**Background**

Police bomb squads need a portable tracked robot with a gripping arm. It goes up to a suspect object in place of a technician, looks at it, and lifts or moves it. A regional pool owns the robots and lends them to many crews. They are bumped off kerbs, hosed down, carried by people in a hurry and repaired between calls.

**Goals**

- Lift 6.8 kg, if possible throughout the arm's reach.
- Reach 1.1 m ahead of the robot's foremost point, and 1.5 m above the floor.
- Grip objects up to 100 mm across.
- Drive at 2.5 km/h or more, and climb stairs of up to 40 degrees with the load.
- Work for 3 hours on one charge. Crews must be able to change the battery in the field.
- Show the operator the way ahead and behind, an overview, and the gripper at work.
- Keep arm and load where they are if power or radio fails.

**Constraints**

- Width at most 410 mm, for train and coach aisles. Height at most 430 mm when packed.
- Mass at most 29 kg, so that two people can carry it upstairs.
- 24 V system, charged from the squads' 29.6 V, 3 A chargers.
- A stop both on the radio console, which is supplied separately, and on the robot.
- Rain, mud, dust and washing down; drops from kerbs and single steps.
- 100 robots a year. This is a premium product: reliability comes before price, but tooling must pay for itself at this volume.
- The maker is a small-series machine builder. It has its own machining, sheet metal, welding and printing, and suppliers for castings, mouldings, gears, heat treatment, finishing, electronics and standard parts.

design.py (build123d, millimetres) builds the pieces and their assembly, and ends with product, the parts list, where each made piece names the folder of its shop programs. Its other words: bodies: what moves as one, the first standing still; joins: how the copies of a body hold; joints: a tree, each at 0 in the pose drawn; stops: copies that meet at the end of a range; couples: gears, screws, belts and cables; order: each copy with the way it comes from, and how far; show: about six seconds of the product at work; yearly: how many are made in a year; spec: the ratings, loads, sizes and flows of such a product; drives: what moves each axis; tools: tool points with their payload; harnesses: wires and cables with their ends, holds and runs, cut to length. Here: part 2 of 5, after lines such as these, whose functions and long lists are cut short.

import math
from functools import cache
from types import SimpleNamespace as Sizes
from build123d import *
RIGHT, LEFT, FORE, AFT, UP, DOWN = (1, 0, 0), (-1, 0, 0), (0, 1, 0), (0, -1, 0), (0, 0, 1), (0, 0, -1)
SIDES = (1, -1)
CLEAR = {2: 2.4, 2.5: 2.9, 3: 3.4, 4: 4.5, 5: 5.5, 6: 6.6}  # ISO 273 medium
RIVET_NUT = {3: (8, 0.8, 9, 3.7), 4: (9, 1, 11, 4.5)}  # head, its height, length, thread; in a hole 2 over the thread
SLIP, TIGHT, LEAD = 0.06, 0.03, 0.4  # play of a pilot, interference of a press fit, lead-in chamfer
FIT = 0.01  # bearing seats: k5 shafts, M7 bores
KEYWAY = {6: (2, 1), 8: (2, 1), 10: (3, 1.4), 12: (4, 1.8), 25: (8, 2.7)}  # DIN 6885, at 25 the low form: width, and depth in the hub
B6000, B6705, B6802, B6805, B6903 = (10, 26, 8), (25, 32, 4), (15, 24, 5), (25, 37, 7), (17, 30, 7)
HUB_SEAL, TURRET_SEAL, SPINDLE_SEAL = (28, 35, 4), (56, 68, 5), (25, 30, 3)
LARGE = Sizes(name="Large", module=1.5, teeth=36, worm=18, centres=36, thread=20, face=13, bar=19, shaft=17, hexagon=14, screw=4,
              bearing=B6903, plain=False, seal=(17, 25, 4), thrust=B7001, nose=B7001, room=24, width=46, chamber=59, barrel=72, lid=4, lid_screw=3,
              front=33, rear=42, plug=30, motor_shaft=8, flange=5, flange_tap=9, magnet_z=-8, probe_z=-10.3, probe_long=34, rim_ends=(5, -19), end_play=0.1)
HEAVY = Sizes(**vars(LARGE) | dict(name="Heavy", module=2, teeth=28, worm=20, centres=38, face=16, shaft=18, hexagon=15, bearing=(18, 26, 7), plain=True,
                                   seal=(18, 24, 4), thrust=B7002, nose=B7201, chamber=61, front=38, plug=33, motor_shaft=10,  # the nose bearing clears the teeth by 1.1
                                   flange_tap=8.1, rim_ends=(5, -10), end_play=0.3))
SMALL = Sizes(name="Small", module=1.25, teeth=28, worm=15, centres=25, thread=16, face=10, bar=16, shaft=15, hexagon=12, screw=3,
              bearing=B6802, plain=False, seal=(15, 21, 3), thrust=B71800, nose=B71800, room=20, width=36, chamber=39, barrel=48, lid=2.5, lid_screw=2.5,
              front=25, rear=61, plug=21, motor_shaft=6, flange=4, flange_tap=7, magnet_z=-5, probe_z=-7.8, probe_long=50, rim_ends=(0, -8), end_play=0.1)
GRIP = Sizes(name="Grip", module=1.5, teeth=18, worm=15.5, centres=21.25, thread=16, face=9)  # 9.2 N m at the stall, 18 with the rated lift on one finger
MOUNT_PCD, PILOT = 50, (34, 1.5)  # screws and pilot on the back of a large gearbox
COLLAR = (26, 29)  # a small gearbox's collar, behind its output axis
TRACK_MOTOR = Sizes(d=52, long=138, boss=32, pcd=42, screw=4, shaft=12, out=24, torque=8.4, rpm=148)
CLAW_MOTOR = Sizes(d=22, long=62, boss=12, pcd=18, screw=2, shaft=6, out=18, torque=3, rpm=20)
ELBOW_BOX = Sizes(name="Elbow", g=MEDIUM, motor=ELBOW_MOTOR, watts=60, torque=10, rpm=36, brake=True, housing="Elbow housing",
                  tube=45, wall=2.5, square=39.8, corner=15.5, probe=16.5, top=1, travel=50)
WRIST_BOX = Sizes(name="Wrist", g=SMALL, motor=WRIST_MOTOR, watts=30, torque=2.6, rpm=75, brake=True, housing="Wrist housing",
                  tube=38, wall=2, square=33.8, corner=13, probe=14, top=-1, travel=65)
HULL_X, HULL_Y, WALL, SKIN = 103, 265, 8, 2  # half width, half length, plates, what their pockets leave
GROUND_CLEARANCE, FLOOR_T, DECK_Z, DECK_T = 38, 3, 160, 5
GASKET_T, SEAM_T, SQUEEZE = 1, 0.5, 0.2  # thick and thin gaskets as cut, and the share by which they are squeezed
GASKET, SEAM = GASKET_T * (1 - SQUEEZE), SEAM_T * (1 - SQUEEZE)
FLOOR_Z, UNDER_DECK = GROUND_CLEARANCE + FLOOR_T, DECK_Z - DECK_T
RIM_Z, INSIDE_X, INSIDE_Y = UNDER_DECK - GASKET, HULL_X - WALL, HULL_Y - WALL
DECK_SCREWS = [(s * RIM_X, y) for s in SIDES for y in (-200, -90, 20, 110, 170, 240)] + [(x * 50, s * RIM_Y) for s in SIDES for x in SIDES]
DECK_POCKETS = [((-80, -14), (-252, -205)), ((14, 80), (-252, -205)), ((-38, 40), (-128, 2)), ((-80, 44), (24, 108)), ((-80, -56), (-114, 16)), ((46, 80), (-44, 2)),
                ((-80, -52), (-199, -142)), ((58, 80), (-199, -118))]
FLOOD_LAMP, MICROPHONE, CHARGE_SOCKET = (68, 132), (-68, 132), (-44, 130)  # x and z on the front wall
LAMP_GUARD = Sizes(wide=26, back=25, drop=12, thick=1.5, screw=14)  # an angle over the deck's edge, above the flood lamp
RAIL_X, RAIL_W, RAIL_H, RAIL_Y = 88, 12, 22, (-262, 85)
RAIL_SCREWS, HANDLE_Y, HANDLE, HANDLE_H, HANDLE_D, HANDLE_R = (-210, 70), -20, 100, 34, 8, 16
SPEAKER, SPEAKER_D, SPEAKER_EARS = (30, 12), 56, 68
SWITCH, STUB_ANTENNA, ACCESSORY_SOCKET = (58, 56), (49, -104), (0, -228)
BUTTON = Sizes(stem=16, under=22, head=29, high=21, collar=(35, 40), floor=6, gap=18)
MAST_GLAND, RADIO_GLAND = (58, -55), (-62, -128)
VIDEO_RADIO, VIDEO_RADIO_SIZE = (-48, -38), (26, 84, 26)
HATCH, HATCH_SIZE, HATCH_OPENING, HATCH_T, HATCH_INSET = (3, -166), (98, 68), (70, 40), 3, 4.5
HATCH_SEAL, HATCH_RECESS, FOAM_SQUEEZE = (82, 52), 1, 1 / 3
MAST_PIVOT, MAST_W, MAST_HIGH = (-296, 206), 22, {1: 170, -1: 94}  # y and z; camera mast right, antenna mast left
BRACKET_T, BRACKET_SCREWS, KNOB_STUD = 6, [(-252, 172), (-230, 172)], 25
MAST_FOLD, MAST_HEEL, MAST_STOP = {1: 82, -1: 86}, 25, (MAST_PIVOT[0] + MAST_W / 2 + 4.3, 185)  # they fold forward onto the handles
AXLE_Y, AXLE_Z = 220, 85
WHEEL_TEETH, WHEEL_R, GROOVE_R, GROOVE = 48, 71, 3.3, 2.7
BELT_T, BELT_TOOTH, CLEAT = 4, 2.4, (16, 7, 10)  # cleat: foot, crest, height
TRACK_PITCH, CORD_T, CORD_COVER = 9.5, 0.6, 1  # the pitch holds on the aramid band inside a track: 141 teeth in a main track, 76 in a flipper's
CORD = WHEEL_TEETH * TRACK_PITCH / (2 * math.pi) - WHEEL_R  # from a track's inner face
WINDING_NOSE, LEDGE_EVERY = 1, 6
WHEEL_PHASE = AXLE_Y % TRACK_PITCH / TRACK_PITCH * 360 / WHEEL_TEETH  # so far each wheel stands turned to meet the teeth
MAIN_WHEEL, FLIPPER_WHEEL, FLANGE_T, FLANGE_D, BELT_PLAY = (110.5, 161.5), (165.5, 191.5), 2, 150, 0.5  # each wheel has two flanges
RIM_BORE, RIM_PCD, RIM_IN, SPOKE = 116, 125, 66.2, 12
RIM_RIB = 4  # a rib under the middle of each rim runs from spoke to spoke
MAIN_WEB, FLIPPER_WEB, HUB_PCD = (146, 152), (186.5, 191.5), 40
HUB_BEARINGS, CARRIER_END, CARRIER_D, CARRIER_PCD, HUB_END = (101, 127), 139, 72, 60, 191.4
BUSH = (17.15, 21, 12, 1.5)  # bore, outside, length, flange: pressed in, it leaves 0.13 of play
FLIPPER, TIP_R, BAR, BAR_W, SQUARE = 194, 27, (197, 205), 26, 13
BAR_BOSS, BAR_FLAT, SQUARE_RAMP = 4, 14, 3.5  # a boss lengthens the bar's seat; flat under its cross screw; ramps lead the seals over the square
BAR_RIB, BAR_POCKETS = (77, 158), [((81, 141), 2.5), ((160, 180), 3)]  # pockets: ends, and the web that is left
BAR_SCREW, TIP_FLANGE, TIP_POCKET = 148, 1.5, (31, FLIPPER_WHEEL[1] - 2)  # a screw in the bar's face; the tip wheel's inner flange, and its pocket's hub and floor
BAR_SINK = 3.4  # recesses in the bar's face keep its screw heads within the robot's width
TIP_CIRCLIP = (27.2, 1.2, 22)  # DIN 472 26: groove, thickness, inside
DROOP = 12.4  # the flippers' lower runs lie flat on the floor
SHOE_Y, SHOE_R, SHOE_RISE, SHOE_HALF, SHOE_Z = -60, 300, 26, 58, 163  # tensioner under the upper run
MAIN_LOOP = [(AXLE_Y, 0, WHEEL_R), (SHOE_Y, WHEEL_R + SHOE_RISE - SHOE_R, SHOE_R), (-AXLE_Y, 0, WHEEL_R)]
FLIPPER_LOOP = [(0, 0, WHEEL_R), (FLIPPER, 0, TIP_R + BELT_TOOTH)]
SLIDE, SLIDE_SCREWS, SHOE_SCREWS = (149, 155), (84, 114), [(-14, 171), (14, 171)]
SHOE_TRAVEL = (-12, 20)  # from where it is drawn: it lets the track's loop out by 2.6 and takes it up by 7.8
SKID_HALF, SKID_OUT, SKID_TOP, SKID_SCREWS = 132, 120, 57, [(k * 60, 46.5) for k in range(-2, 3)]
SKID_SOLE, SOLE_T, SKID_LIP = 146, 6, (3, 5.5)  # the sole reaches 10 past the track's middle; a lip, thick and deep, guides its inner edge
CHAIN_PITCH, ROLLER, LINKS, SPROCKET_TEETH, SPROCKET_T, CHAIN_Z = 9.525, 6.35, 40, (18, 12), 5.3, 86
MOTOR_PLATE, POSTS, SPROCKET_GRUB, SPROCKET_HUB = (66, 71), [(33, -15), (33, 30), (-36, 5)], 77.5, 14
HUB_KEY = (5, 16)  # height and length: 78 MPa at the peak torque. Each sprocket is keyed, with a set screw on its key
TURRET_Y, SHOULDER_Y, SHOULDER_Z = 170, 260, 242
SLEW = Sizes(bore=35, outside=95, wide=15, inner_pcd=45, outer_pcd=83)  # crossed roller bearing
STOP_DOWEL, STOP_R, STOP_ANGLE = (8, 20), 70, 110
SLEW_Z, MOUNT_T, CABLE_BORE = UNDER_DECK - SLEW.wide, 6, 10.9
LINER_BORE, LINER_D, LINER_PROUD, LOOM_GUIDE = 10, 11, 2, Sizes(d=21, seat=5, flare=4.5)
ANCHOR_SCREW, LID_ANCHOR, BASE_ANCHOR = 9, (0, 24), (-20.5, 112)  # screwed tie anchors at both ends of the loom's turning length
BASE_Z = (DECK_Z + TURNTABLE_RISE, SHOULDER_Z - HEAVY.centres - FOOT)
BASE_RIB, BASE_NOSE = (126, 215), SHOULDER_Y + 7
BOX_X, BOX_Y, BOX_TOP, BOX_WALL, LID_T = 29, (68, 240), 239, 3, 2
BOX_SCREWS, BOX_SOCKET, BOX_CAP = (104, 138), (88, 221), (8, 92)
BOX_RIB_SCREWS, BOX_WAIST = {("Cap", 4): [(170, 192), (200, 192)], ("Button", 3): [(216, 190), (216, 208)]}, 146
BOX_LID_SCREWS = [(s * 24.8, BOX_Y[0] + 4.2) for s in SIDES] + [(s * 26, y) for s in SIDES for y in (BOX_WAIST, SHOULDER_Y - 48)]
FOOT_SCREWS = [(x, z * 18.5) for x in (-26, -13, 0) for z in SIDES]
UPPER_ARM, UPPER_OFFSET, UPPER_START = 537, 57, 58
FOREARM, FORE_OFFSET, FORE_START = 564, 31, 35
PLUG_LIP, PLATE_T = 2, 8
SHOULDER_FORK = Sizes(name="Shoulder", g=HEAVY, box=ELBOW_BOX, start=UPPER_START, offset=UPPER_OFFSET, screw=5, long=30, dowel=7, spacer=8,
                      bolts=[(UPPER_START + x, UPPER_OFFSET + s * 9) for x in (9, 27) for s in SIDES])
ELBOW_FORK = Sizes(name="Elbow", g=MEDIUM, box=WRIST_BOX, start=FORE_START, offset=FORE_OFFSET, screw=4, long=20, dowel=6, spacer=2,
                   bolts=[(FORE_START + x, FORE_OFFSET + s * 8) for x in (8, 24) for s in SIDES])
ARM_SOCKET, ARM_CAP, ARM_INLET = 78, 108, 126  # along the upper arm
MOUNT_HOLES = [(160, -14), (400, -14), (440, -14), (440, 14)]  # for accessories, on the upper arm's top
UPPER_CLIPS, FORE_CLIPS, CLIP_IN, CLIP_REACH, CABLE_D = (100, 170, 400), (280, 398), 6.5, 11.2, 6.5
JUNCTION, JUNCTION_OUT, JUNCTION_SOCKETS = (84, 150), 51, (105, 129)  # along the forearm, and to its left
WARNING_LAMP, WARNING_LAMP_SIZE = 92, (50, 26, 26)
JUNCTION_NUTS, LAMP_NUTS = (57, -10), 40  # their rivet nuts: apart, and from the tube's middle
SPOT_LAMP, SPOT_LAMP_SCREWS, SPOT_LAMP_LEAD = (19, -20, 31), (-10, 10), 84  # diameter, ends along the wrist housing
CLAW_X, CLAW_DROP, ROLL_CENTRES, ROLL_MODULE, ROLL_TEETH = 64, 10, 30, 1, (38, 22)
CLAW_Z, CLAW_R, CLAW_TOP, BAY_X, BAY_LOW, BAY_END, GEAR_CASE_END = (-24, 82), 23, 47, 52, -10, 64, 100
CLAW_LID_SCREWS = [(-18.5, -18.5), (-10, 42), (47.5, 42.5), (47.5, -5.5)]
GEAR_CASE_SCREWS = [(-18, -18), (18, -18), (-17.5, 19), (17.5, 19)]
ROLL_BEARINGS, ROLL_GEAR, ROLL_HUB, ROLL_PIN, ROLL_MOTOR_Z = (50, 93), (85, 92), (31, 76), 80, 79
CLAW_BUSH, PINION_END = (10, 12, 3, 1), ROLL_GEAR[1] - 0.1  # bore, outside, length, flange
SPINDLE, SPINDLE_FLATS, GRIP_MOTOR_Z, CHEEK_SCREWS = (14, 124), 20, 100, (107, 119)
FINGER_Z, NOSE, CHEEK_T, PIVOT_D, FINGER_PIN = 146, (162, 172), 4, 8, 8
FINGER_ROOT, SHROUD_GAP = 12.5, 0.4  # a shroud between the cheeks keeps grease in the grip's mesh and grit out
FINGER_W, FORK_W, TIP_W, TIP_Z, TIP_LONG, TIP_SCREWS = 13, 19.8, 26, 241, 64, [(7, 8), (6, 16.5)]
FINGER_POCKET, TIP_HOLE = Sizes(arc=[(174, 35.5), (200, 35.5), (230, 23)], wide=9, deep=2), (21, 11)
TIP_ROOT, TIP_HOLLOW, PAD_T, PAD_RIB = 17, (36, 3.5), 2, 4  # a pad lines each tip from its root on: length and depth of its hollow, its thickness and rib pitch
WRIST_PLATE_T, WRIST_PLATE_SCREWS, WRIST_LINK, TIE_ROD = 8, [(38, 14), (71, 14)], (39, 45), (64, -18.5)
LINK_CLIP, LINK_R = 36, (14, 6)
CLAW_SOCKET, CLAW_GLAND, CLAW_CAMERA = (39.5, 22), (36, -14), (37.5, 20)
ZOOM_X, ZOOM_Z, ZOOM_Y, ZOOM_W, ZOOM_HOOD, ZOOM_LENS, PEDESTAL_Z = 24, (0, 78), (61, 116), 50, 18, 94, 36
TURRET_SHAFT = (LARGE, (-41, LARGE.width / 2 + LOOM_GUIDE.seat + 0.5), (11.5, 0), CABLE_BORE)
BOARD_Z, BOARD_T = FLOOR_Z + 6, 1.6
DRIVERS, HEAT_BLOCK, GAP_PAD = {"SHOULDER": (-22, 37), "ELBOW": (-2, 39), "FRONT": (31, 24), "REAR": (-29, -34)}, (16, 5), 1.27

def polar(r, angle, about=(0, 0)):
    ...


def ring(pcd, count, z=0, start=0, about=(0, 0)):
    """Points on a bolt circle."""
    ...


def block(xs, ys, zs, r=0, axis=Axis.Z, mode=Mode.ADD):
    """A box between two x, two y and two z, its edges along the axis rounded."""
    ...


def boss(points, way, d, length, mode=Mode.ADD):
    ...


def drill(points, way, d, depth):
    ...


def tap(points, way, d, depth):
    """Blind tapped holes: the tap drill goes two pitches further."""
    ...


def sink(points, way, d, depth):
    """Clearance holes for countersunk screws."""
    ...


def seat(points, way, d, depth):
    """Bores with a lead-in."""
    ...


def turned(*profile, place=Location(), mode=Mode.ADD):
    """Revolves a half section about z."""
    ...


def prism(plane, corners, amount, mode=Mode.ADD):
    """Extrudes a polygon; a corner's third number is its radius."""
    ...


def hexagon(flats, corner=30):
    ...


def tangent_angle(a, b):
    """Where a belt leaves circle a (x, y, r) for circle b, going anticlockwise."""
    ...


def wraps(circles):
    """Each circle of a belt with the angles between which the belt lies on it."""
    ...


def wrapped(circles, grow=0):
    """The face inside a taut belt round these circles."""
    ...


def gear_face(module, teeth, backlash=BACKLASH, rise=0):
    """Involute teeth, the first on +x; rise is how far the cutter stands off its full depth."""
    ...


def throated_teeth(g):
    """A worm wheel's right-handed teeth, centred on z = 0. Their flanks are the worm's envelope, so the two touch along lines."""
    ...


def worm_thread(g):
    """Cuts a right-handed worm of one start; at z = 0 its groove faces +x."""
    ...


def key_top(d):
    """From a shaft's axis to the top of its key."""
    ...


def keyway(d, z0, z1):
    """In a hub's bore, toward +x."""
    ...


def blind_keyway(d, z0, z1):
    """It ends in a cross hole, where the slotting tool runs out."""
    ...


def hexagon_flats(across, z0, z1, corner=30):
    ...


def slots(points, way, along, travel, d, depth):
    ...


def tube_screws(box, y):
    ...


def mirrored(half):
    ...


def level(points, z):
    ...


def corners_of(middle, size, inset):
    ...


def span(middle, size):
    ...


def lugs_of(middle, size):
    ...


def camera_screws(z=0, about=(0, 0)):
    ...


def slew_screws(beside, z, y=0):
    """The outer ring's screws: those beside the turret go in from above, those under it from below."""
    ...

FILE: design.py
def turret_stops():
    return [polar(STOP_R, 90 + s * STOP_ANGLE, (0, TURRET_Y)) for s in SIDES]


def make_deck():
    """Its top is z = 0."""
    through = lambda points, d: drill(level(points, 0), DOWN, d, DECK_T)
    with BuildPart() as deck:
        block((-HULL_X, HULL_X), (-HULL_Y, HULL_Y), (-DECK_T, 0), 2)
        for pocket in DECK_POCKETS:
            block(*pocket, (-DECK_T, -2), 9, mode=Mode.SUBTRACT)
        through(DECK_SCREWS, CLEAR[4])
        through([(0, TURRET_Y)], TURRET_SEAL[1])
        sink(slew_screws(True, 0, TURRET_Y), DOWN, 4, DECK_T)
        drill(slew_screws(False, 0, TURRET_Y), DOWN, 4, DECK_T)
        through([(s * RAIL_X, y) for s in SIDES for y in (*RAIL_SCREWS, *span(HANDLE_Y, HANDLE))], CLEAR[5])
        through([MAST_GLAND, RADIO_GLAND, STUB_ANTENNA], 12)
        through([SWITCH], BUTTON.stem)
        through([ACCESSORY_SOCKET, *turret_stops()], 5)
        through([(FLOOD_LAMP[0], HULL_Y - LAMP_GUARD.screw)], 4)
        through([SPEAKER], 10)
        through([(x, SPEAKER[1]) for x in span(SPEAKER[0], SPEAKER_EARS)] + lugs_of(VIDEO_RADIO, VIDEO_RADIO_SIZE) + hatch_screws(HATCH), 3)
        block(span(HATCH[0], HATCH_OPENING[0]), span(HATCH[1], HATCH_OPENING[1]), (-DECK_T, 0), 6, mode=Mode.SUBTRACT)  # over the data radio
    return deck.part


def make_cover(size, thick, inset):
    """A flat cover with a screw in each corner."""
    with BuildPart() as cover:
        block(span(0, size[0]), span(0, size[1]), (0, thick), 3)
        drill(level(corners_of((0, 0), size, inset), 0), UP, CLEAR[3], thick)
    return cover.part


def hatch_screws(middle=(0, 0)):
    return corners_of(middle, HATCH_SIZE, HATCH_INSET) + [(middle[0], y) for y in span(middle[1], HATCH_SIZE[1] - 2 * HATCH_INSET)]


def make_hatch():
    with BuildPart() as hatch:
        block(*(span(0, v) for v in HATCH_SIZE), (0, HATCH_T), 3)
        block(*(span(0, v + 1) for v in HATCH_SEAL), (0, HATCH_RECESS), 9, mode=Mode.SUBTRACT)
        drill(level(hatch_screws(), 0), UP, CLEAR[3], HATCH_T)
    return hatch.part


def foam(room):
    """The two faces of a foam gasket as cut, about the middle of the room that it is squeezed into."""
    return span(room / 2, room / (1 - FOAM_SQUEEZE))


def make_hatch_gasket():
    with BuildPart() as gasket:
        block(*(span(0, v) for v in HATCH_SEAL), foam(HATCH_RECESS), 9)
        block(*(span(0, v) for v in HATCH_OPENING), foam(HATCH_RECESS), 6, mode=Mode.SUBTRACT)
    return gasket.part


def make_heat_block():
    with BuildPart() as sink_:
        block(span(0, HEAT_BLOCK[0]), span(0, HEAT_BLOCK[0]), (0, HEAT_BLOCK[1]), 1)
    return sink_.part


def make_rail():
    with BuildPart() as rail:
        prism(Plane.YZ.offset(-RAIL_W / 2), [(RAIL_Y[0], 0), (RAIL_Y[1], 0), (RAIL_Y[1], RAIL_H, 3), (RAIL_Y[0], RAIL_H, 3)], RAIL_W)
        tap([(0, y, 0) for y in RAIL_SCREWS], UP, 5, 12)
        for a, b in ((RAIL_SCREWS[0], HANDLE_Y - HANDLE / 2), span(HANDLE_Y, HANDLE)):
            slots([(0, (a + b) / 2, 0)], UP, FORE, b - a - 22, RAIL_W - 3.4, RAIL_H - 3)
        drill([(0, y, 0) for y in span(HANDLE_Y, HANDLE)], UP, CLEAR[5], RAIL_H)
        drill([(RAIL_W / 2, y, z - DECK_Z) for y, z in BRACKET_SCREWS], LEFT, CLEAR[5], RAIL_W)
    return rail.part


def make_handle():
    with BuildPart() as handle:
        with BuildLine(Plane.YZ):
            FilletPolyline((-HANDLE / 2, 0), (-HANDLE / 2, HANDLE_H), (HANDLE / 2, HANDLE_H), (HANDLE / 2, 0), radius=HANDLE_R)
        with BuildSketch(Plane((0, -HANDLE / 2, 0))):
            Circle(HANDLE_D / 2)
        sweep()
        tap([(0, y, 0) for y in span(0, HANDLE)], UP, 5, 10)
    return handle.part


def make_mast_bracket(outer):
    """Two of them straddle rail and mast. The knob screws into the inner one, so that the folding mast cannot undo it."""
    with BuildPart() as bracket:
        with BuildSketch():
            add(wrapped([(*MAST_PIVOT, 12), (*MAST_STOP, 6), (*BRACKET_SCREWS[0], 9), (*BRACKET_SCREWS[1], 9)]))
        extrude(amount=BRACKET_T)
        drill(level(BRACKET_SCREWS, 0), UP, CLEAR[5] if outer else 5, BRACKET_T)
        drill([(*MAST_PIVOT, 0)], UP, 6.1 if outer else 6, BRACKET_T)
        if outer:
            drill([(*MAST_STOP, 0)], UP, 5, BRACKET_T)
    return bracket.part


def make_mast(side):
    """Its pivot is the z axis; it stands along y."""
    with BuildPart() as mast:
        with BuildSketch(Plane.XY.offset(-RAIL_W / 2)) as outline:
            with Locations((0, -MAST_HEEL)):
                Rectangle(MAST_W, MAST_HIGH[side] + MAST_HEEL, align=(Align.CENTER, Align.MIN))
            fillet(outline.vertices().sort_by_distance((-MAST_W, -MAST_HEEL, 0))[0], 17)
        extrude(amount=RAIL_W)
        drill([(0, 0, -RAIL_W / 2)], UP, 6.1, RAIL_W)
        slots([(0, (MAST_HIGH[side] + 10) / 2, -side * RAIL_W / 2)], (0, 0, side), FORE, MAST_HIGH[side] - 84, MAST_W - 6, RAIL_W - 2.5)  # inner side
        if side > 0:
            drill([(0, MAST_HIGH[side] - y, -RAIL_W / 2) for y in (8, 22)], UP, 4, RAIL_W)
        else:
            tap([(0, MAST_HIGH[side], 0)], AFT, 6, 12)
    return mast.part


def make_accessory_socket():
    with BuildPart() as socket:
        turned((CLEAR[5], 0), (28, 0, LEAD), (28, 13, 1.5), (12, 13, LEAD), (12, 3), (CLEAR[5], 3))
    return socket.part


def make_stop_collar():
    """Its rim stands 1 over the button. Two gaps let finger and thumb in, to twist the button free, and water out."""
    (bore, outside), hole, floor, top = BUTTON.collar, BUTTON.stem + 0.4, BUTTON.floor, BUTTON.floor + BUTTON.high + 1
    with BuildPart() as collar:
        turned((hole, 0), (outside, 0, LEAD), (outside, top, 0.6), (bore, top, 0.6), (bore, floor), (hole, floor))
        block(span(0, BUTTON.gap), span(0, outside + 2), (floor, top + 1), mode=Mode.SUBTRACT)
    return collar.part


def make_board(board):
    with BuildPart() as laminate:
        block(span(0, board.size[0]), span(0, board.size[1]), (0, BOARD_T))
        drill(level(corners_of((0, 0), board.size, 4.5) + [(0, 0)], 0), UP, 3.2, BOARD_T)
    return laminate.part


# ---------------------------------------------------------------- Running gear

def make_bearing_carrier():
    """The hull's side is z = 0."""
    end, shoulder = CARRIER_END - HULL_X, HUB_BEARINGS[1] + B6805[2] - HULL_X
    with BuildPart() as carrier:
        turned((B6805[1] - FIT, SEAM, LEAD), (CARRIER_D, SEAM, LEAD), (CARRIER_D, 5, LEAD), (44, 5), (44, end, LEAD),
               (HUB_SEAL[1], end), (HUB_SEAL[1], shoulder), (B6805[1] - FIT, shoulder))
        drill(ring(CARRIER_PCD, 4), UP, CLEAR[5], 5)
    return carrier.part


def make_carrier_gasket():
    with BuildPart() as gasket:
        boss([(0, 0, 0)], UP, CARRIER_D, SEAM_T)
        drill([(0, 0, 0)], UP, B6805[1] + 1, SEAM_T)
        drill(ring(CARRIER_PCD, 4), UP, 5.2, SEAM_T)
    return gasket.part


def make_spacer(bore, outside, long):
    with BuildPart() as spacer:
        turned((bore, 0), (outside, 0, 0.3), (outside, long, 0.3), (bore, long))
    return spacer.part


def hub_blank(driven):
    d, start, groove, shoulder = B6805[0] + FIT, CHAIN_Z - SPROCKET_HUB if driven else 97, HUB_BEARINGS[0], HUB_BEARINGS[1] + B6805[2]
    bush = HUB_END - BUSH[2] - 3.2
    return [(18, start), (d, start, 0.5), (d, groove - 1.3), (23.9, groove - 1.3), (23.9, groove), (d, groove),  # groove for circlip DIN 471 25
            (d, shoulder), (HUB_SEAL[0], shoulder, LEAD), (HUB_SEAL[0], MAIN_WEB[0] - 6), (50, MAIN_WEB[0] - 6, LEAD), (50, MAIN_WEB[0], LEAD),
            (d - SLIP, MAIN_WEB[0]), (d - SLIP, HUB_END, 0.5), (BUSH[1], HUB_END, LEAD), (BUSH[1], bush), (18, bush)]


def hub_key_floor():
    return key_top(B6805[0]) - HUB_KEY[0]


def make_hub(driven):
    with BuildPart() as hub:
        turned(*hub_blank(driven))
        drill(ring(HUB_PCD, 4, MAIN_WEB[0]), DOWN, 5, 6)
        if driven:
            slots([(hub_key_floor(), 0, CHAIN_Z - SPROCKET_HUB)], RIGHT, UP, 2 * HUB_KEY[1], KEYWAY[B6805[0]][0], HUB_KEY[0])
    return hub.part


def wheel_recesses(ends, web):
    return [(z, end) for z, end in zip(web, ends) if z != end]


def make_track_wheel(ends, web, bolted):
    """A grooved rim on four spokes."""
    with BuildPart() as wheel:
        with BuildSketch(Plane.XY.offset(ends[0])):
            Circle(WHEEL_R)
            with PolarLocations(WHEEL_R - GROOVE + GROOVE_R, WHEEL_TEETH, 180 / WHEEL_TEETH):
                Circle(GROOVE_R, mode=Mode.SUBTRACT)
        extrude(amount=ends[1] - ends[0])
        for z, end in wheel_recesses(ends, web):
            drill([(0, 0, min(z, end))], UP, RIM_BORE, abs(end - z))
        with BuildSketch(Plane.XY.offset(ends[0])) as windows:
            Circle(RIM_IN)
            Circle(29 if bolted else 20, mode=Mode.SUBTRACT)
            Rectangle(2 * WHEEL_R, SPOKE, mode=Mode.SUBTRACT)
            Rectangle(SPOKE, 2 * WHEEL_R, mode=Mode.SUBTRACT)
            fillet(windows.vertices(), 6.5)
        extrude(amount=ends[1] - ends[0], mode=Mode.SUBTRACT)
        a, b = span(sum(ends) / 2, RIM_RIB)
        turned((RIM_BORE, a), (2 * RIM_IN + 1, a), (2 * RIM_IN + 1, b), (RIM_BORE, b))
        seat([(0, 0, web[0])], UP, B6805[0], web[1] - web[0])
        if bolted:
            drill(ring(HUB_PCD, 4, web[0]), UP, CLEAR[5], web[1] - web[0])
            tap(ring(RIM_PCD, 4, ends[0]), UP, 4, 9)
            tap(ring(RIM_PCD, 4, ends[1]), DOWN, 4, 11)
        else:
            drill(ring(RIM_PCD, 4, ends[0]), UP, CLEAR[4], ends[1] - ends[0])
    return wheel.part


def make_wheel_flange():
    with BuildPart() as flange:
        with BuildSketch() as outline:
            Circle(FLANGE_D / 2)
            Circle(RIM_IN, mode=Mode.SUBTRACT)
            with PolarLocations(RIM_PCD / 2, 4):
                Circle(SPOKE / 2 + 1)
            fillet([v for v in outline.vertices() if abs(math.hypot(v.X, v.Y) - RIM_IN) < 0.01], 4)
        extrude(amount=FLANGE_T)
        drill(ring(RIM_PCD, 4), UP, CLEAR[4], FLANGE_T)
    return flange.part


def along_belt(circles, grow):
    """A belt's length, and a function that gives the point and outward angle at a distance along it."""
    legs = []
    for (c, a, b), (after, _, _) in zip(wraps(circles), wraps(circles)[1:] + wraps(circles)[:1]):
        r = c[2] + grow
        start = polar(r, b, c)
        legs.append((math.radians(b - a) * r, lambda s, c=c, a=a, r=r: (polar(r, a + math.degrees(s / r), c), a + math.degrees(s / r))))
        legs.append((math.dist(start, polar(after[2] + grow, b, after)), lambda s, start=start, b=b: (polar(s, b + 90, start), b)))
    total = sum(long for long, _ in legs)

    def place(s):
        s %= total
        for long, leg in legs:
            if s <= long + 1e-9:
                return Location(*leg(s))
            s -= long

    return total, place


def make_cord_band(circles, ends):
    """An open weave, which the rubber strikes through."""
    with BuildPart() as band:
        with BuildSketch(Plane.XY.offset(CORD_COVER)):
            add(wrapped(circles, CORD + CORD_T / 2))
            add(wrapped(circles, CORD - CORD_T / 2), mode=Mode.SUBTRACT)
        extrude(amount=ends[1] - ends[0] - 2 * (BELT_PLAY + CORD_COVER))
    return band.part


def make_track(circles, ends, cleats, phase):
    """A cleated belt, moulded round its cord band. Phase is the angle of the first wheel, in whose grooves its teeth lie."""
    (total, cord), (around, outside), band = along_belt(circles, CORD), along_belt(circles, BELT_T), make_cord_band(circles, ends)
    first, teeth = math.radians(phase + 180 / WHEEL_TEETH - wraps(circles)[0][1]) * (WHEEL_R + CORD), round(total / TRACK_PITCH)
    foot, crest, high = CLEAT
    gaps = [cord(first + total * (k + 0.5) / teeth) for k in range(teeth)]
    with BuildSketch(mode=Mode.PRIVATE) as noses:
        with Locations(*gaps):
            Rectangle(2 * CORD + 1, WINDING_NOSE)
        add(wrapped(circles, CORD - CORD_T / 2), mode=Mode.INTERSECT)
    with BuildPart() as track:
        with BuildSketch():
            add(wrapped(circles, BELT_T))
            add(wrapped(circles), mode=Mode.SUBTRACT)
            with Locations(*(cord(first + total * k / teeth) * Pos(-CORD, 0) for k in range(teeth))):
                Polygon((1, -3), (1, 3), (-BELT_TOOTH, 0.9), (-BELT_TOOTH, -0.9), align=None)
            with Locations(*(outside(around * (k + 0.6) / cleats) for k in range(cleats))):
                Polygon((-1.5, -foot / 2), (high, -crest / 2), (high, crest / 2), (-1.5, foot / 2), align=None)
            add(noses.sketch, mode=Mode.SUBTRACT)
        extrude(amount=ends[1] - ends[0] - 2 * BELT_PLAY)
        with BuildSketch():
            with Locations(*gaps[::LEDGE_EVERY]):
                Rectangle(2 * CORD_T, WINDING_NOSE)
        extrude(amount=CORD_COVER, mode=Mode.SUBTRACT)
        add(band, mode=Mode.SUBTRACT)
    return track.part


def make_main_track():
    return make_track(MAIN_LOOP, MAIN_WHEEL, 22, -WHEEL_PHASE)


def make_flipper_track():
    return make_track(FLIPPER_LOOP, FLIPPER_WHEEL, 12, DROOP - WHEEL_PHASE)


def flipper_seats():
    """Only the two bearing seats are ground to the press size."""
    middle, inside = LARGE.width / 2 - INSIDE_X, (LARGE.room - LARGE.end_play) / 2
    return [sorted(middle + s * (inside + z) for z in (0, LARGE.bearing[2])) for s in (-1, 1)]


def flipper_shaft_blank(stock=0):
    d, fit, corners, ((a, b), (c, e)) = LARGE.shaft - SLIP, LARGE.shaft + FIT + stock, 1.16 * LARGE.bar, flipper_seats()
    return [(0, BAR[1]), (0, -BAR[1]), (d, -BAR[1], 1), (d, a - 1), (fit, a), (fit, b), (corners, b, LEAD), (corners, c, LEAD), (fit, c), (fit, e), (d, e + 1), (d, BAR[1], 1)]


def make_flipper_shaft():
    with BuildPart() as shaft:
        turned(*flipper_shaft_blank())
        hexagon_flats(LARGE.bar, -BAR[1], BAR[1], 0)
        flat, seat_ = (SQUARE - SLIP) / 2, HUB_END
        for s in SIDES:
            for way in (RIGHT, FORE, LEFT, AFT):
                prism(Plane((0, 0, 0), x_dir=way, z_dir=Vector(way).cross(Vector(UP))).offset(-SQUARE),
                      [(flat, s * BAR[1]), (flat, s * seat_, 5.5), (LARGE.shaft / 2, s * (seat_ - SQUARE_RAMP)), (LARGE.shaft / 2, s * BAR[1])], 2 * SQUARE, Mode.SUBTRACT)
            drill([(0, -SQUARE, s * sum(BAR) / 2)], FORE, 4, 2 * SQUARE)
    return shaft.part


def make_flipper_bar():
    """A screw through its edge goes right across the shaft's square."""
    thick, root = BAR[1] - BAR[0], BAR_W / 2 + 2
    with BuildPart() as bar:
        extrude(wrapped([(0, 0, root), (FLIPPER, 0, BAR_W / 2 - 1)]), thick, dir=UP)
        boss([(0, 0, 0)], DOWN, 2 * BAR_FLAT - 1, BAR_BOSS)
        block(span(0, SQUARE), span(0, SQUARE), (-BAR_BOSS, thick), mode=Mode.SUBTRACT)
        block((-root, 10), (BAR_FLAT, 2 * root), (0, thick), 5.5, mode=Mode.SUBTRACT)
        block(BAR_RIB, span(0, BAR_W - 2), (-BAR_BOSS, 0), 4)
        for ends, web in BAR_POCKETS:
            block(ends, span(0, BAR_W - 7), (-BAR_BOSS, thick - web), 5.5, mode=Mode.SUBTRACT)
        drill([(BAR_SCREW, 0, thick)], DOWN, 5, thick + BAR_BOSS)
        drill([(BAR_SCREW, 0, thick)], DOWN, 10.5, BAR_SINK)
        slots([(FLIPPER - 2, 0, thick - BAR_SINK)], UP, RIGHT, 8, 12.4, BAR_SINK)
        slots([(FLIPPER - 2, 0, 0)], UP, RIGHT, 8, CLEAR[6], thick)  # tensions the track
        drill([(0, 0, thick / 2)], FORE, 4.2, BAR_W)
    return bar.part


def tip_bearing():
    return sum(FLIPPER_WHEEL) / 2 - B6000[2] / 2


def tip_wheel_blank():
    """Its bearing lies in an N7 seat, between a shoulder and a circlip."""
    (a, b), z, rim, bore = FLIPPER_WHEEL, tip_bearing(), 2 * (TIP_R + BELT_TOOTH + BELT_T), B6000[1] - 2 * FIT
    inside, outside, groove, clip, shoulder = a - TIP_FLANGE, b + FLANGE_T, TIP_CIRCLIP[0], z - TIP_CIRCLIP[1] - 0.1, z + B6000[2]
    return [(2 * TIP_R - 5, inside), (rim, inside, LEAD), (rim, a), (2 * TIP_R, a), (2 * TIP_R, b), (rim, b), (rim, outside, LEAD), (22, outside), (22, shoulder),
            (bore, shoulder), (bore, z), (groove, z), (groove, clip), (bore, clip), (bore, clip - 2, LEAD), (2 * TIP_R - 5, clip - 2)]


def make_tip_wheel():
    with BuildPart() as wheel:
        turned(*tip_wheel_blank())
        a, (hub, floor) = FLIPPER_WHEEL[0], TIP_POCKET
        turned((hub, a), (2 * TIP_R - 5, a), (2 * TIP_R - 5, floor), (hub, floor), mode=Mode.SUBTRACT)
    return wheel.part


def make_tip_axle():
    z = tip_bearing()
    with BuildPart() as axle:
        turned((0, z), (B6000[0] + FIT, z, LEAD), (B6000[0] + FIT, z + B6000[2]), (15, z + B6000[2]), (15, BAR[0], LEAD), (0, BAR[0]))
        drill([(0, 0, z)], UP, 6, BAR[0] - z)
    return axle.part

def make_motor_plate():
    """The motor's axis is z."""
    thick = MOTOR_PLATE[1] - MOTOR_PLATE[0]
    with BuildPart() as plate:
        with BuildSketch():
            add(wrapped([(*POSTS[2], 10), (0, 0, 25.5), (*POSTS[0], 10), (*POSTS[1], 10), (-8, 8, 20)]))
        extrude(amount=thick)
        drill([(0, 0, 0)], UP, TRACK_MOTOR.boss + 0.3, thick)
        sink(ring(TRACK_MOTOR.pcd, 4, thick, 45), DOWN, 4, thick)
        slots(level(POSTS, 0), UP, RIGHT, 4, CLEAR[5], thick)  # tension the chain
    return plate.part


def make_tensioner_block():
    """Two bosses on a web."""
    with BuildPart() as spacer:
        with BuildSketch(Plane.XY.offset(HULL_X)) as outline:
            with Locations(*((0, y) for y in SLIDE_SCREWS)):
                Circle(8.5)
            with Locations((0, sum(SLIDE_SCREWS) / 2)):
                Rectangle(5, SLIDE_SCREWS[1] - SLIDE_SCREWS[0])
            fillet(outline.vertices().filter_by_position(Axis.X, -3, 3), 6.5)
        extrude(amount=SLIDE[0] - HULL_X)
        drill([(0, y, HULL_X) for y in SLIDE_SCREWS], UP, CLEAR[6], SLIDE[0])
    return spacer.part


def make_tensioner_slide():
    thick, low, high = SLIDE[1] - SLIDE[0], SLIDE_SCREWS[0] - SHOE_TRAVEL[1], SLIDE_SCREWS[1] - SHOE_TRAVEL[0]
    with BuildPart() as slide:
        prism(Plane.XY, [(-12, low - 10, 4), (12, low - 10, 4), (12, 150, 6), (22, 164, 4), (22, 178, 4), (-22, 178, 4), (-22, 164, 4), (-12, 150, 6)], thick)
        slots([(0, (low + high) / 2, 0)], UP, FORE, high - low, CLEAR[6], thick)
        drill(level(SHOE_SCREWS, 0), UP, CLEAR[5], thick)
    return slide.part


def make_tensioner_shoe():
    with BuildPart() as shoe:
        with BuildSketch(Plane.XY.offset(SLIDE[0])) as outline:
            with Locations((0, AXLE_Z + WHEEL_R + SHOE_RISE - SHOE_R)):
                Circle(SHOE_R - BELT_TOOTH)
            with Locations((0, SHOE_Z)):
                Rectangle(2 * SHOE_HALF, 40, align=(Align.CENTER, Align.MIN), mode=Mode.INTERSECT)
            fillet(outline.vertices(), 4)
        extrude(amount=-30)
        slots([(0, SHOE_SCREWS[0][1], SLIDE[0] - 30)], UP, RIGHT, 80, 10, 12)
        tap(level(SHOE_SCREWS, SLIDE[0]), DOWN, 5, 15)
    return shoe.part


def make_skid():
    """It backs the track's lower run on stairs, and the battery stands on it."""
    low, edge, (thick, deep) = AXLE_Z - WHEEL_R + BELT_TOOTH + 0.2, MAIN_WHEEL[0] - BELT_PLAY, SKID_LIP
    with BuildPart() as skid:
        prism(Plane.XY.offset(HULL_X), [(-SKID_HALF, low, 14), (SKID_HALF, low, 14), (SKID_HALF, SKID_TOP, 3), (-SKID_HALF, SKID_TOP, 3)], SKID_SOLE - HULL_X)
        block((-SKID_HALF, SKID_HALF), (0, GROUND_CLEARANCE + 1), (HULL_X, edge - thick), mode=Mode.SUBTRACT)
        block((SOLE_T - SKID_HALF, SKID_HALF - SOLE_T), (low + SOLE_T, SKID_TOP), (SKID_OUT, SKID_SOLE), 14 - SOLE_T, mode=Mode.SUBTRACT)
        block((-SKID_HALF, SKID_HALF), (low + 15, SKID_TOP), (SKID_OUT, SKID_SOLE), mode=Mode.SUBTRACT)
        half = [(SKID_HALF - 36, low - deep, 20), (SKID_HALF - 2, low + 7)]
        prism(Plane.XY.offset(edge - thick), half + [(-p[0], *p[1:]) for p in reversed(half)], thick)
        slots([(x + 30, low + SOLE_T + 8, HULL_X) for x, _ in SKID_SCREWS[:-1]], UP, RIGHT, 34, 15, SKID_OUT)
        drill(level(SKID_SCREWS, HULL_X), UP, CLEAR[4], SKID_OUT)
    return skid.part


# ---------------------------------------------------------------- Turret

def make_turret_mount():
    """It hangs the turret's gearbox under the slewing bearing's outer ring."""
    with BuildPart() as mount:
        turned((PILOT[0], 0, LEAD), (SLEW.outside, 0, LEAD), (SLEW.outside, MOUNT_T, LEAD), (70, MOUNT_T), (70, MOUNT_T - 1), (PILOT[0], MOUNT_T - 1))
        drill(slew_screws(True, 0), UP, 4, MOUNT_T)
        sink(ring(MOUNT_PCD, 4, MOUNT_T - 1, 45), DOWN, 5, MOUNT_T)
    return mount.part


def turntable_blank():
    top = BASE_Z[0] - UNDER_DECK
    return [(LARGE.hexagon, -14), (SLEW.bore - SLIP, -14, LEAD), (SLEW.bore - SLIP, 0), (TURRET_SEAL[0], 0, LEAD), (TURRET_SEAL[0], top, LEAD),
            (34 - SLIP, top), (34 - SLIP, top + 2, LEAD), (30, top + 2), (20, -3), (LARGE.hexagon, -3)]


def make_turntable():
    with BuildPart() as table:
        turned(*[(p[0] - 1, p[1]) if p[0] == LARGE.hexagon else p for p in turntable_blank()])
        prism(Plane.XY.offset(-14), hexagon(LARGE.hexagon), 14, Mode.SUBTRACT)
        drill(ring(SLEW.inner_pcd, 8, 0, 22.5), UP, CLEAR[4], BASE_Z[0] - UNDER_DECK)
    return table.part


def loom_guide_blank():
    g, bore = LOOM_GUIDE, LARGE.shaft - 0.1
    return [(bore, -g.seat, LEAD), (g.d, -g.seat, LEAD), (g.d, g.flare + 0.5, 0.8), (LINER_BORE, g.flare + 0.5), (LINER_BORE, 0), (bore, 0)]


def make_loom_guide():
    """It is pressed on the turret shaft's end, z = 0."""
    with BuildPart() as guide:
        turned(*loom_guide_blank())
        fillet(guide.edges().filter_by(GeomType.CIRCLE).group_by(Axis.Z)[-1].sort_by(SortBy.RADIUS)[0], LOOM_GUIDE.flare)
    return guide.part


def liner_long():
    return TURRET_SHAFT[1][1] - TURRET_SHAFT[1][0] + LINER_PROUD


def box_screws(x):
    return [(x, y, sum(BASE_Z) / 2) for y in BOX_SCREWS]


def box_room(play, front):
    """The inside of the turret box, which narrows at the lid's middle screws and to the gear housing."""
    wide, narrow, rear = BOX_X - BOX_WALL + play, LARGE.width / 2 + 0.1 + play, BOX_Y[0] + BOX_WALL - play
    waist = [(x, BOX_WAIST + y, 7) for x, y in ((wide, -11), (narrow, -4), (narrow, 4), (wide, 11))]
    half = [(wide, rear, 10 + play), *waist, (wide, SHOULDER_Y - 60, 7), (narrow, SHOULDER_Y - 52, 7), (narrow, front)]
    return half + [(-p[0], *p[1:]) for p in reversed(half)]


def make_turret_base():
    """A channel: its two ribs run from behind the turntable to the gear housing's flanks, inside the box."""
    wide, (start, top) = BOX_X - BOX_WALL, BASE_RIB
    half = [box_room(0, BASE_NOSE)[0], (wide, BASE_NOSE)]
    with BuildPart() as base:
        prism(Plane.XY.offset(BASE_Z[0]), half + [(-p[0], *p[1:]) for p in reversed(half)], BASE_Z[1] - BASE_Z[0])
        for s in SIDES:
            block((s * (HEAVY.width / 2 + 0.1), s * wide), (start, BASE_NOSE), (BASE_Z[1], top))
        drill([(0, TURRET_Y, BASE_Z[0])], UP, 34, 10)
        drill([(0, TURRET_Y + STOP_R, BASE_Z[0])], UP, STOP_DOWEL[0] - FIT, 10)
        block((-14, 14), (BOX_Y[0] + 10, TURRET_Y - 32), (BASE_Z[0], BASE_Z[1] - 2.5), 7, mode=Mode.SUBTRACT)
        drill(ring(SLEW.inner_pcd, 8, BASE_Z[0], 22.5, (0, TURRET_Y)), UP, 4, 10)
        sink([(z, SHOULDER_Y + x, BASE_Z[0]) for x, z in FOOT_SCREWS], UP, 5, 10)
        drill([(BASE_ANCHOR[0], BASE_ANCHOR[1] + ANCHOR_SCREW, BASE_Z[0])], UP, 3, 10)
        for s in SIDES:
            tap(box_screws(s * wide), (-s, 0, 0), 4, 8)
            for (_, d), places in BOX_RIB_SCREWS.items():
                drill([(s * wide, *p) for p in places], (-s, 0, 0), d, BOX_WALL)
    return base.part


def make_turret_box():
    with BuildPart() as box:
        block((-BOX_X, BOX_X), BOX_Y, (BASE_Z[0], BOX_TOP), 3)
        prism(Plane.XY.offset(BASE_Z[0]), box_room(0.03, BOX_Y[1] + 1), BOX_TOP, Mode.SUBTRACT)
        block(span(0, 2 * (BOX_X - BOX_WALL + 0.03)), (BASE_RIB[0], BOX_Y[1]), (BASE_Z[0], BASE_RIB[1] + 0.1), mode=Mode.SUBTRACT)
        for s in SIDES:
            drill(box_screws(s * BOX_X), (-s, 0, 0), CLEAR[4], BOX_WALL)
            for (_, d), places in BOX_RIB_SCREWS.items():
                drill([(s * BOX_X, *p) for p in places], (-s, 0, 0), CLEAR[d], BOX_WALL)
            drill([(s * BOX_X, *BOX_SOCKET)], (-s, 0, 0), 12, BOX_WALL)  # M12 x 1 panel socket
        tap(level(BOX_LID_SCREWS, BOX_TOP), DOWN, 3, 7)
    return box.part


def make_turret_lid(thick):
    with BuildPart() as lid:
        block((-BOX_X, BOX_X), (BOX_Y[0], SHOULDER_Y - LARGE.rear - 0.2), (0, thick), 3)
        drill(level(BOX_LID_SCREWS, 0), UP, CLEAR[3], thick)
        drill([(*BOX_CAP, 0)], UP, 10, thick)
    return lid.part


# ---------------------------------------------------------------- Arm: x along a link from its axis, y to its tube's side, z along the axis

def side_plate(g, circles, thick):
    """A plate on a shaft's hexagon, with a screw that bears on a flat."""
    extrude(wrapped(circles), thick, dir=UP)
    prism(Plane.XY, hexagon(g.hexagon), thick, Mode.SUBTRACT)
    drill([(0, 0, thick / 2)], LEFT, 4, circles[0][2])


def make_joint_plate(fork):
    with BuildPart() as plate:
        side_plate(fork.g, [(0, 0, fork.g.hexagon / 2 + 8), *((*fork.bolts[k], fork.dowel) for k in (3, 2, 0))], PLATE_T)
        drill(level(fork.bolts, 0), UP, fork.dowel, PLATE_T)
    return plate.part


def make_joint_spacer(fork):
    with BuildPart() as spacer:
        with BuildSketch():
            add(wrapped([(*fork.bolts[k], fork.dowel) for k in (1, 3, 2, 0)]))
        extrude(amount=fork.spacer)
        drill(level(fork.bolts, 0), UP, fork.dowel, fork.spacer)
    return spacer.part


def make_hollow_dowel(fork):
    """It passes plate, spacer and tube, and stands on the plug."""
    return make_spacer(fork.screw + 0.2, fork.dowel - 0.03, PLATE_T + fork.spacer + fork.box.wall - 0.3)


def arm_tube(fork, end):
    box, half, inner = fork.box, fork.box.tube / 2, fork.box.tube / 2 - fork.box.wall
    block((fork.start + PLUG_LIP, end - COLLAR[1]), span(fork.offset, box.tube), (-half, half))
    block((fork.start, end), span(fork.offset, 2 * inner), (-inner, inner), mode=Mode.SUBTRACT)
    drill(level(fork.bolts, -half), UP, fork.dowel, box.tube)
    drill([(end + x, y, z) for x, y, z in tube_screws(box, fork.offset + half)], AFT, CLEAR[4], box.wall)


def make_upper_tube():
    half, wall = ELBOW_BOX.tube / 2, ELBOW_BOX.wall
    top = UPPER_OFFSET + half
    with BuildPart() as tube:
        arm_tube(SHOULDER_FORK, UPPER_ARM)
        drill([(x, top, half - CLIP_IN) for x in UPPER_CLIPS], AFT, 6, wall)
        drill([(x, top, z) for x, z in MOUNT_HOLES], AFT, 6, wall)
        drill([(ARM_SOCKET, top, 0)], AFT, CLEAR[5], wall)
        drill([(ARM_CAP, top, 0)], AFT, 10, wall)
        drill([(ARM_INLET, UPPER_OFFSET, -half)], UP, 12, wall)  # M12 x 1 panel socket
    return tube.part


def junction_screws(z):
    return [(x, FORE_OFFSET + JUNCTION_NUTS[1], z) for x in span(sum(JUNCTION) / 2, JUNCTION_NUTS[0])]


def make_forearm_tube():
    half, wall = WRIST_BOX.tube / 2, WRIST_BOX.wall
    with BuildPart() as tube:
        arm_tube(ELBOW_FORK, FOREARM)
        drill([(x, FORE_OFFSET + half, half - CLIP_IN) for x in FORE_CLIPS], AFT, 6, wall)
        drill(junction_screws(-half), UP, 5, wall)
        drill([(sum(JUNCTION) / 2, FORE_OFFSET, -half)], UP, 16, wall)
        drill([(x, FORE_OFFSET, half) for x in span(WARNING_LAMP, LAMP_NUTS)], DOWN, 5, wall)
        drill([(WARNING_LAMP, FORE_OFFSET, half), (FOREARM - SPOT_LAMP_LEAD, FORE_OFFSET + 12, half)], DOWN, 7, wall)
    return tube.part


def make_tube_plug(fork):
    """It closes a tube's end and takes the side plates' screws."""
    box, start, offset, bolts, screw = fork.box, fork.start, fork.offset, fork.bolts, fork.screw
    inner, end = box.square / 2, bolts[-1][0] + screw + 2
    with BuildPart() as plug:
        block((start, start + PLUG_LIP), span(offset, box.tube), span(0, box.tube))
        block((start + PLUG_LIP, end), span(offset, box.square), (-inner, inner), 2, Axis.X)
        for s in SIDES:
            tap(level(bolts, s * inner), (0, 0, -s), screw, 2 * screw + 3)
        if box is ELBOW_BOX:
            tap([(ARM_SOCKET, offset + inner, 0)], AFT, 5, 12)
    return plug.part


def junction_size():
    return JUNCTION[1] - JUNCTION[0], JUNCTION_OUT - WRIST_BOX.tube / 2 - GASKET


def make_junction_box():
    """On the forearm's left, open at the top."""
    half, (long, deep) = WRIST_BOX.tube / 2, junction_size()
    top, back, middle = FORE_OFFSET + half - LID_T, deep - JUNCTION_OUT, (sum(JUNCTION) / 2, deep / 2 - JUNCTION_OUT)
    with BuildPart() as box:
        block(JUNCTION, (FORE_OFFSET - half + 2, top), (-JUNCTION_OUT, back), 3, Axis.Y)
        block(span(middle[0], long - 16), (FORE_OFFSET - half + 4, top), span(middle[1], deep - 6), 5.5, Axis.Y, Mode.SUBTRACT)
        drill([(x, FORE_OFFSET, -JUNCTION_OUT) for x in JUNCTION_SOCKETS], UP, 12, 5)  # M12 x 1 panel sockets
        drill([(middle[0], FORE_OFFSET, back)], DOWN, 16, 4)
        drill(junction_screws(back), DOWN, CLEAR[3], deep)
        tap([(x, top, z) for x, z in corners_of(middle, (long, deep), 4.5)], AFT, 3, 7)
    return box.part


def make_tube_gasket(long, wide, nuts_y, hole):
    """Round a cable hole in the forearm, between the heads of two rivet nuts, which also limit its squeeze"""
    with BuildPart() as gasket:
        block(span(0, long), span(0, wide), (0, GASKET_T))
        drill([(x, nuts_y, 0) for x in span(0, long)], UP, RIVET_NUT[3][0] + 0.2, GASKET_T)
        drill([(0, 0, 0)], UP, hole, GASKET_T)
    return gasket.part


def from_wrist(point):
    """A claw point (z, y), seen from the wrist's axis."""
    return point[0], point[1] - CLAW_DROP


def make_wrist_plate():
    with BuildPart() as plate:
        side_plate(SMALL, [(0, 0, 14), (*from_wrist(WRIST_PLATE_SCREWS[1]), 8)], WRIST_PLATE_T)
        drill(level(map(from_wrist, WRIST_PLATE_SCREWS), 0), UP, CLEAR[5], WRIST_PLATE_T)
    return plate.part


def link_circles():
    return [(0, 0, LINK_R[0]), (*from_wrist(TIE_ROD), LINK_R[1])]


def link_clip():
    """The screw of the clip at the link's lower edge, and the angle that this edge faces."""
    edge = tangent_angle(*link_circles())
    return polar(LINK_CLIP, edge + 90, polar(LINK_R[0] - CLIP_IN, edge)), edge


def make_wrist_link():
    thick = WRIST_LINK[1] - WRIST_LINK[0]
    with BuildPart() as link:
        side_plate(SMALL, link_circles(), thick)
        drill([(*from_wrist(TIE_ROD), 0)], UP, CLEAR[4], thick)
        drill([(*link_clip()[0], 0)], UP, 4, thick)
    return link.part


def tie_rod_long():
    return CLAW_X - CLAW_R + WRIST_LINK[0]


# ---------------------------------------------------------------- Claw

def claw_section():
    """Two stacked lobes: spindle below, roll motor above."""
    return [(-CLAW_R, -CLAW_R, 4), (CLAW_R, -CLAW_R, 4), (CLAW_R, 22, 8), (14, CLAW_TOP, 14), (-14, CLAW_TOP, 14), (-CLAW_R, 22, 8)]


def bay_section():
    """The claw's rear, with the wiring bay on its left."""
    return [*claw_section()[:2], (CLAW_R, BAY_LOW, 8.5), (BAY_X, BAY_LOW, 4), (BAY_X, CLAW_TOP, 4), *claw_section()[4:]]


def pedestal_screws(y):
    return [(ZOOM_X + 6, y, z) for z in span(PEDESTAL_Z, 20)]


def make_claw_body():
    rear, front = CLAW_Z
    with BuildPart() as body:
        prism(Plane.XY.offset(rear), bay_section(), BAY_END - rear)
        prism(Plane.XY.offset(BAY_END), claw_section(), front - BAY_END)
        block((19, BAY_X - 3.5), (BAY_LOW + 4, CLAW_TOP - 6), (rear, BAY_END - 11), 9.5, mode=Mode.SUBTRACT)  # wiring bay
        block((-13, BAY_X - 5), (-5, 36), (rear, -6), 9, mode=Mode.SUBTRACT)
        block((-16, 17), (-16, 22), (rear, -6), 9, mode=Mode.SUBTRACT)
        seat([(0, 0, front)], DOWN, B6705[1] - FIT, front - ROLL_BEARINGS[0])
        drill([(0, 0, front)], DOWN, 28, front - SPINDLE[0] + 0.5)
        drill([(0, 0, rear)], UP, 22.1, SPINDLE[0] - rear)
        drill([(0, ROLL_CENTRES, rear)], UP, CLAW_MOTOR.d + 0.5, ROLL_MOTOR_Z - rear)
        drill([(0, ROLL_CENTRES, front)], DOWN, CLAW_MOTOR.boss, 4)
        drill(ring(CLAW_MOTOR.pcd, 2, front, 0, (0, ROLL_CENTRES)), DOWN, CLEAR[2], 4)
        tap(level(GEAR_CASE_SCREWS, front), DOWN, 3, 8)
        tap(level(CLAW_LID_SCREWS, rear), UP, 3, 7)
        tap([(-CLAW_R, y, z) for z, y in WRIST_PLATE_SCREWS], RIGHT, 5, 9.3)
        tap([(-CLAW_R, TIE_ROD[1], TIE_ROD[0])], RIGHT, 4, 8)
        drill([(0, 0, 4)], AFT, 4, CLAW_R)  # set screw on the slip ring
        drill(pedestal_screws(CLAW_TOP), AFT, 4, 10)
        drill([(CLAW_GLAND[0], CLAW_TOP, CLAW_GLAND[1])], AFT, 12, 10)
        drill([(CLAW_SOCKET[0], BAY_LOW, CLAW_SOCKET[1])], FORE, 12, 8)
        drill([(*CLAW_CAMERA, BAY_END)], DOWN, 10, 22)
        tap(camera_screws(BAY_END, CLAW_CAMERA), DOWN, 3, 8)
    return body.part


def make_claw_lid(thick):
    with BuildPart() as lid:
        prism(Plane.XY, bay_section(), thick)
        drill(level(CLAW_LID_SCREWS, 0), UP, CLEAR[3], thick)
    return lid.part


def make_roll_gear_case():
    rear, bearing = CLAW_Z[1], ROLL_BEARINGS[1]
    with BuildPart() as case:
        prism(Plane.XY.offset(rear), claw_section(), GEAR_CASE_END - rear)
        with BuildSketch(Plane.XY.offset(rear)):
            Circle(ROLL_TEETH[0] * ROLL_MODULE / 2 + 2)
            with Locations((0, ROLL_CENTRES)):
                Circle(ROLL_TEETH[1] * ROLL_MODULE / 2 + 2)
        extrude(amount=bearing - rear, mode=Mode.SUBTRACT)
        seat([(0, ROLL_CENTRES, bearing)], UP, CLAW_BUSH[1], 5)
        seat([(0, 0, bearing)], UP, B6705[1] - FIT, B6705[2])
        drill([(0, 0, bearing)], UP, SPINDLE_SEAL[1], 10)
        drill(level(GEAR_CASE_SCREWS, rear), UP, CLEAR[3], GEAR_CASE_END)
    return case.part


def spindle_blank():
    bore = CLAW_MOTOR.d + 0.3
    return [(bore, SPINDLE[0]), (B6705[0] + FIT, SPINDLE[0], LEAD), (B6705[0] + FIT, SPINDLE[1], LEAD), (CLAW_MOTOR.boss, SPINDLE[1]), (CLAW_MOTOR.boss, GRIP_MOTOR_Z), (bore, GRIP_MOTOR_Z)]


def make_spindle():
    with BuildPart() as spindle:
        turned(*spindle_blank())
        for s in SIDES:
            block((s * SPINDLE_FLATS / 2, s * 20), (-20, 20), (GEAR_CASE_END + 1, SPINDLE[1]), mode=Mode.SUBTRACT)
            drill([(0, 0, z) for z in CHEEK_SCREWS], (s, 0, 0), 4, 20)
            drill([(0, 0, ROLL_PIN)], (s, 0, 0), 3.1, 20)
        drill(ring(CLAW_MOTOR.pcd, 2, GRIP_MOTOR_Z, 90), UP, CLEAR[2], 30)
        drill(ring(CLAW_MOTOR.pcd, 2, SPINDLE[1], 90), DOWN, 4.3, 8)
    return spindle.part


def make_roll_gear():
    with BuildPart() as gear:
        with BuildSketch(Plane.XY.offset(ROLL_GEAR[0])):
            add(gear_face(ROLL_MODULE, ROLL_TEETH[0], backlash=0.08))
        extrude(amount=ROLL_GEAR[1] - ROLL_GEAR[0])
        boss([(0, 0, ROLL_GEAR[1])], UP, 27.2, ROLL_BEARINGS[1] - ROLL_GEAR[1])
        boss([(0, 0, ROLL_GEAR[0])], DOWN, ROLL_HUB[0], ROLL_GEAR[0] - ROLL_HUB[1])
        drill([(0, 0, ROLL_HUB[1])], UP, B6705[0] + SLIP, 20)
        drill([(-20, 0, ROLL_PIN)], RIGHT, 3, 40)
    return gear.part


def pinion_hub():
    """It lies between the motor's nose and a bush in the gear case, which takes the tooth force off the motor's shaft."""
    start, end, journal = ROLL_MOTOR_Z + 2.2, ROLL_BEARINGS[1] + CLAW_BUSH[2] + 0.5, CLAW_BUSH[0] - SLIP
    return [(CLAW_MOTOR.shaft, start), (journal, start, 0.3), (journal, end, LEAD), (CLAW_MOTOR.shaft, end)]


def make_roll_pinion():
    with BuildPart() as pinion:
        with BuildSketch(Plane.XY.offset(ROLL_GEAR[0])):
            add(gear_face(ROLL_MODULE, ROLL_TEETH[1], backlash=0.08))
        extrude(amount=PINION_END - ROLL_GEAR[0])
        turned(*pinion_hub())
        drill([(0, 0, ROLL_MOTOR_Z)], UP, CLAW_MOTOR.shaft, 20)
        keyway(CLAW_MOTOR.shaft, ROLL_MOTOR_Z, GEAR_CASE_END)
    return pinion.part


def grip_worm_journals():
    front = NOSE[0] - 0.05 - FINGER_Z
    return [{"d": CLAW_BUSH[0] - SLIP, "from": GRIP_MOTOR_Z + 4.5 - FINGER_Z, "to": SPINDLE[1] + 1.05 - FINGER_Z}, {"d": 5.96, "from": front, "to": front + 8}]


def grip_worm_blank():
    """Its thread is centred on z = 0, and chamfered so that it runs out blunt."""
    g, neck = GRIP, GRIP.worm - 2.5 * GRIP.module - 0.25
    (journal, start, rear), (nose, front, end) = (each.values() for each in grip_worm_journals())
    bore, tip = CLAW_MOTOR.shaft, g.worm + 2 * g.module
    return [(0, start + 17), (bore, start + 17), (bore, start), (journal, start, 0.3), (journal, rear), (neck, rear), (neck, -g.thread / 2),
            (tip, 3 - g.thread / 2), (tip, g.thread / 2 - 3), (neck, g.thread / 2), (neck, front), (nose, front), (nose, end, 0.3), (0, end)]


def make_grip_worm():
    with BuildPart() as worm:
        turned(*grip_worm_blank(), place=Rot(0, 0, 45))
        worm_thread(GRIP)
        blind_keyway(CLAW_MOTOR.shaft, GRIP_MOTOR_Z - FINGER_Z, GRIP_MOTOR_Z + CLAW_MOTOR.out + 1 - FINGER_Z)
    return worm.part


def make_finger_wheel():
    """One pin hole lies at a tooth and one at a gap, for the two sides of the worm."""
    with BuildPart() as wheel:
        throated_teeth(GRIP)
        drill([(0, 0, -GRIP.face / 2)], UP, PIVOT_D, GRIP.face)
        drill([(FINGER_PIN, 0, -GRIP.face / 2), (0, FINGER_PIN, -GRIP.face / 2)], UP, 3, GRIP.face)
    return wheel.part


def make_cheek():
    """Flat: x along the roll axis."""
    half = [(GEAR_CASE_END + 1.2, -11), (116, -11, 8), (130, -33, 10), (158, -35, 12), (NOSE[1] + 1, -8, 4)]
    with BuildPart() as cheek:
        prism(Plane.XY, half + [(p[0], -p[1], *p[2:]) for p in reversed(half)], CHEEK_T)
        drill(level(cheek_screws(), 0), UP, 4.1, CHEEK_T)
    return cheek.part


def cheek_screws():
    return [(z, 0) for z in (*CHEEK_SCREWS, sum(NOSE) / 2)] + [(FINGER_Z, s * GRIP.centres) for s in SIDES]


def make_nose_bearing():
    with BuildPart() as nose:
        block(span(0, SPINDLE_FLATS), (-6, 6), NOSE)
        drill([(0, 0, NOSE[0])], UP, 6, 10)
        for s in SIDES:
            drill([(0, 0, sum(NOSE) / 2)], (s, 0, 0), 4, SPINDLE_FLATS)
    return nose.part


def make_grip_shroud():
    """Flat: x along the roll axis. It slides over the worm, and lies between the spindle's end and the nose bearing."""
    rear, front, wide = SPINDLE[1] + 0.1, NOSE[0] - 0.1, SPINDLE_FLATS - 0.2
    half, pivots = [(rear, 12.5), (rear + 4, 22), (FINGER_Z, 22), (FINGER_Z + 7, 11), (front, 11)], [(FINGER_Z, s * GRIP.centres) for s in SIDES]
    with BuildPart() as shroud:
        prism(Plane.XY.offset(-wide / 2), half + mirrored(half), wide)
        drill(level(pivots, -wide / 2), UP, 2 * (FINGER_ROOT + SHROUD_GAP), wide)
        drill(level(pivots, -GRIP.face / 2 - SHROUD_GAP), UP, GRIP.module * (GRIP.teeth + 2) + 2 * SHROUD_GAP, GRIP.face + 2 * SHROUD_GAP)
        drill([(rear, 0, 0)], RIGHT, GRIP.worm + 2 * (GRIP.module + SHROUD_GAP), FINGER_Z + GRIP.thread / 2 + 1 - rear)
        drill([(rear, 0, 0)], RIGHT, GRIP.worm - 2 * GRIP.module, front - rear)
        block((rear, FINGER_Z + GRIP.thread / 2 + 1), (-3.5, 3.5), (-wide, wide), mode=Mode.SUBTRACT)  # the cheeks close these sides
    return shroud.part


def make_finger():
    """Flat: x along the roll axis, y away from it."""
    pivot = (FINGER_Z, GRIP.centres)
    with BuildPart() as finger:
        with BuildSketch(Plane.XY.offset(-FINGER_W / 2)):
            with BuildLine():
                ThreePointArc(polar(FINGER_ROOT, 118, pivot), polar(FINGER_ROOT, 210, pivot), polar(FINGER_ROOT, 312, pivot))
                ThreePointArc(polar(FINGER_ROOT, 312, pivot), (196, 28), (TIP_Z, 3))
                Polyline((TIP_Z, 3), (TIP_Z + 12, 3), (TIP_Z + 12, 19))
                ThreePointArc((TIP_Z + 12, 19), (196, 45), polar(FINGER_ROOT, 118, pivot))
            make_face()
        extrude(amount=FINGER_W)
        with BuildSketch(Plane.XY.offset(-FINGER_W / 2), Plane.XY.offset(FINGER_W / 2 - FINGER_POCKET.deep)):
            SlotArc(Edge.make_three_point_arc(*FINGER_POCKET.arc), FINGER_POCKET.wide)
        extrude(amount=FINGER_POCKET.deep, mode=Mode.SUBTRACT)
        boss([(*pivot, -FORK_W / 2)], UP, 24, FORK_W)
        block((FINGER_Z - 30, FINGER_Z + 20), (0, 60), span(0, GRIP.face + 0.2), 3.5, Axis.Y, Mode.SUBTRACT)
        drill([(*pivot, -FORK_W / 2)], UP, PIVOT_D, FORK_W)
        drill([(FINGER_Z + FINGER_PIN, GRIP.centres, -FORK_W / 2)], UP, 3, FORK_W)
        drill([(TIP_Z + x, y, -FINGER_W / 2) for x, y in TIP_SCREWS], UP, 3.1, FINGER_W)
    return finger.part


def jaw_line(lift):
    """The gripping face of a tip, so far off the middle: a hollow between two lands."""
    start, middle, end = (TIP_ROOT + 3 + share * TIP_HOLLOW[0] for share in (0, 0.5, 1))
    return Wire([Edge.make_line((TIP_ROOT, lift), (start, lift)), Edge.make_three_point_arc((start, lift), (middle, lift + TIP_HOLLOW[1]), (end, lift)),
                 Edge.make_line((end, lift), (TIP_LONG, lift))])
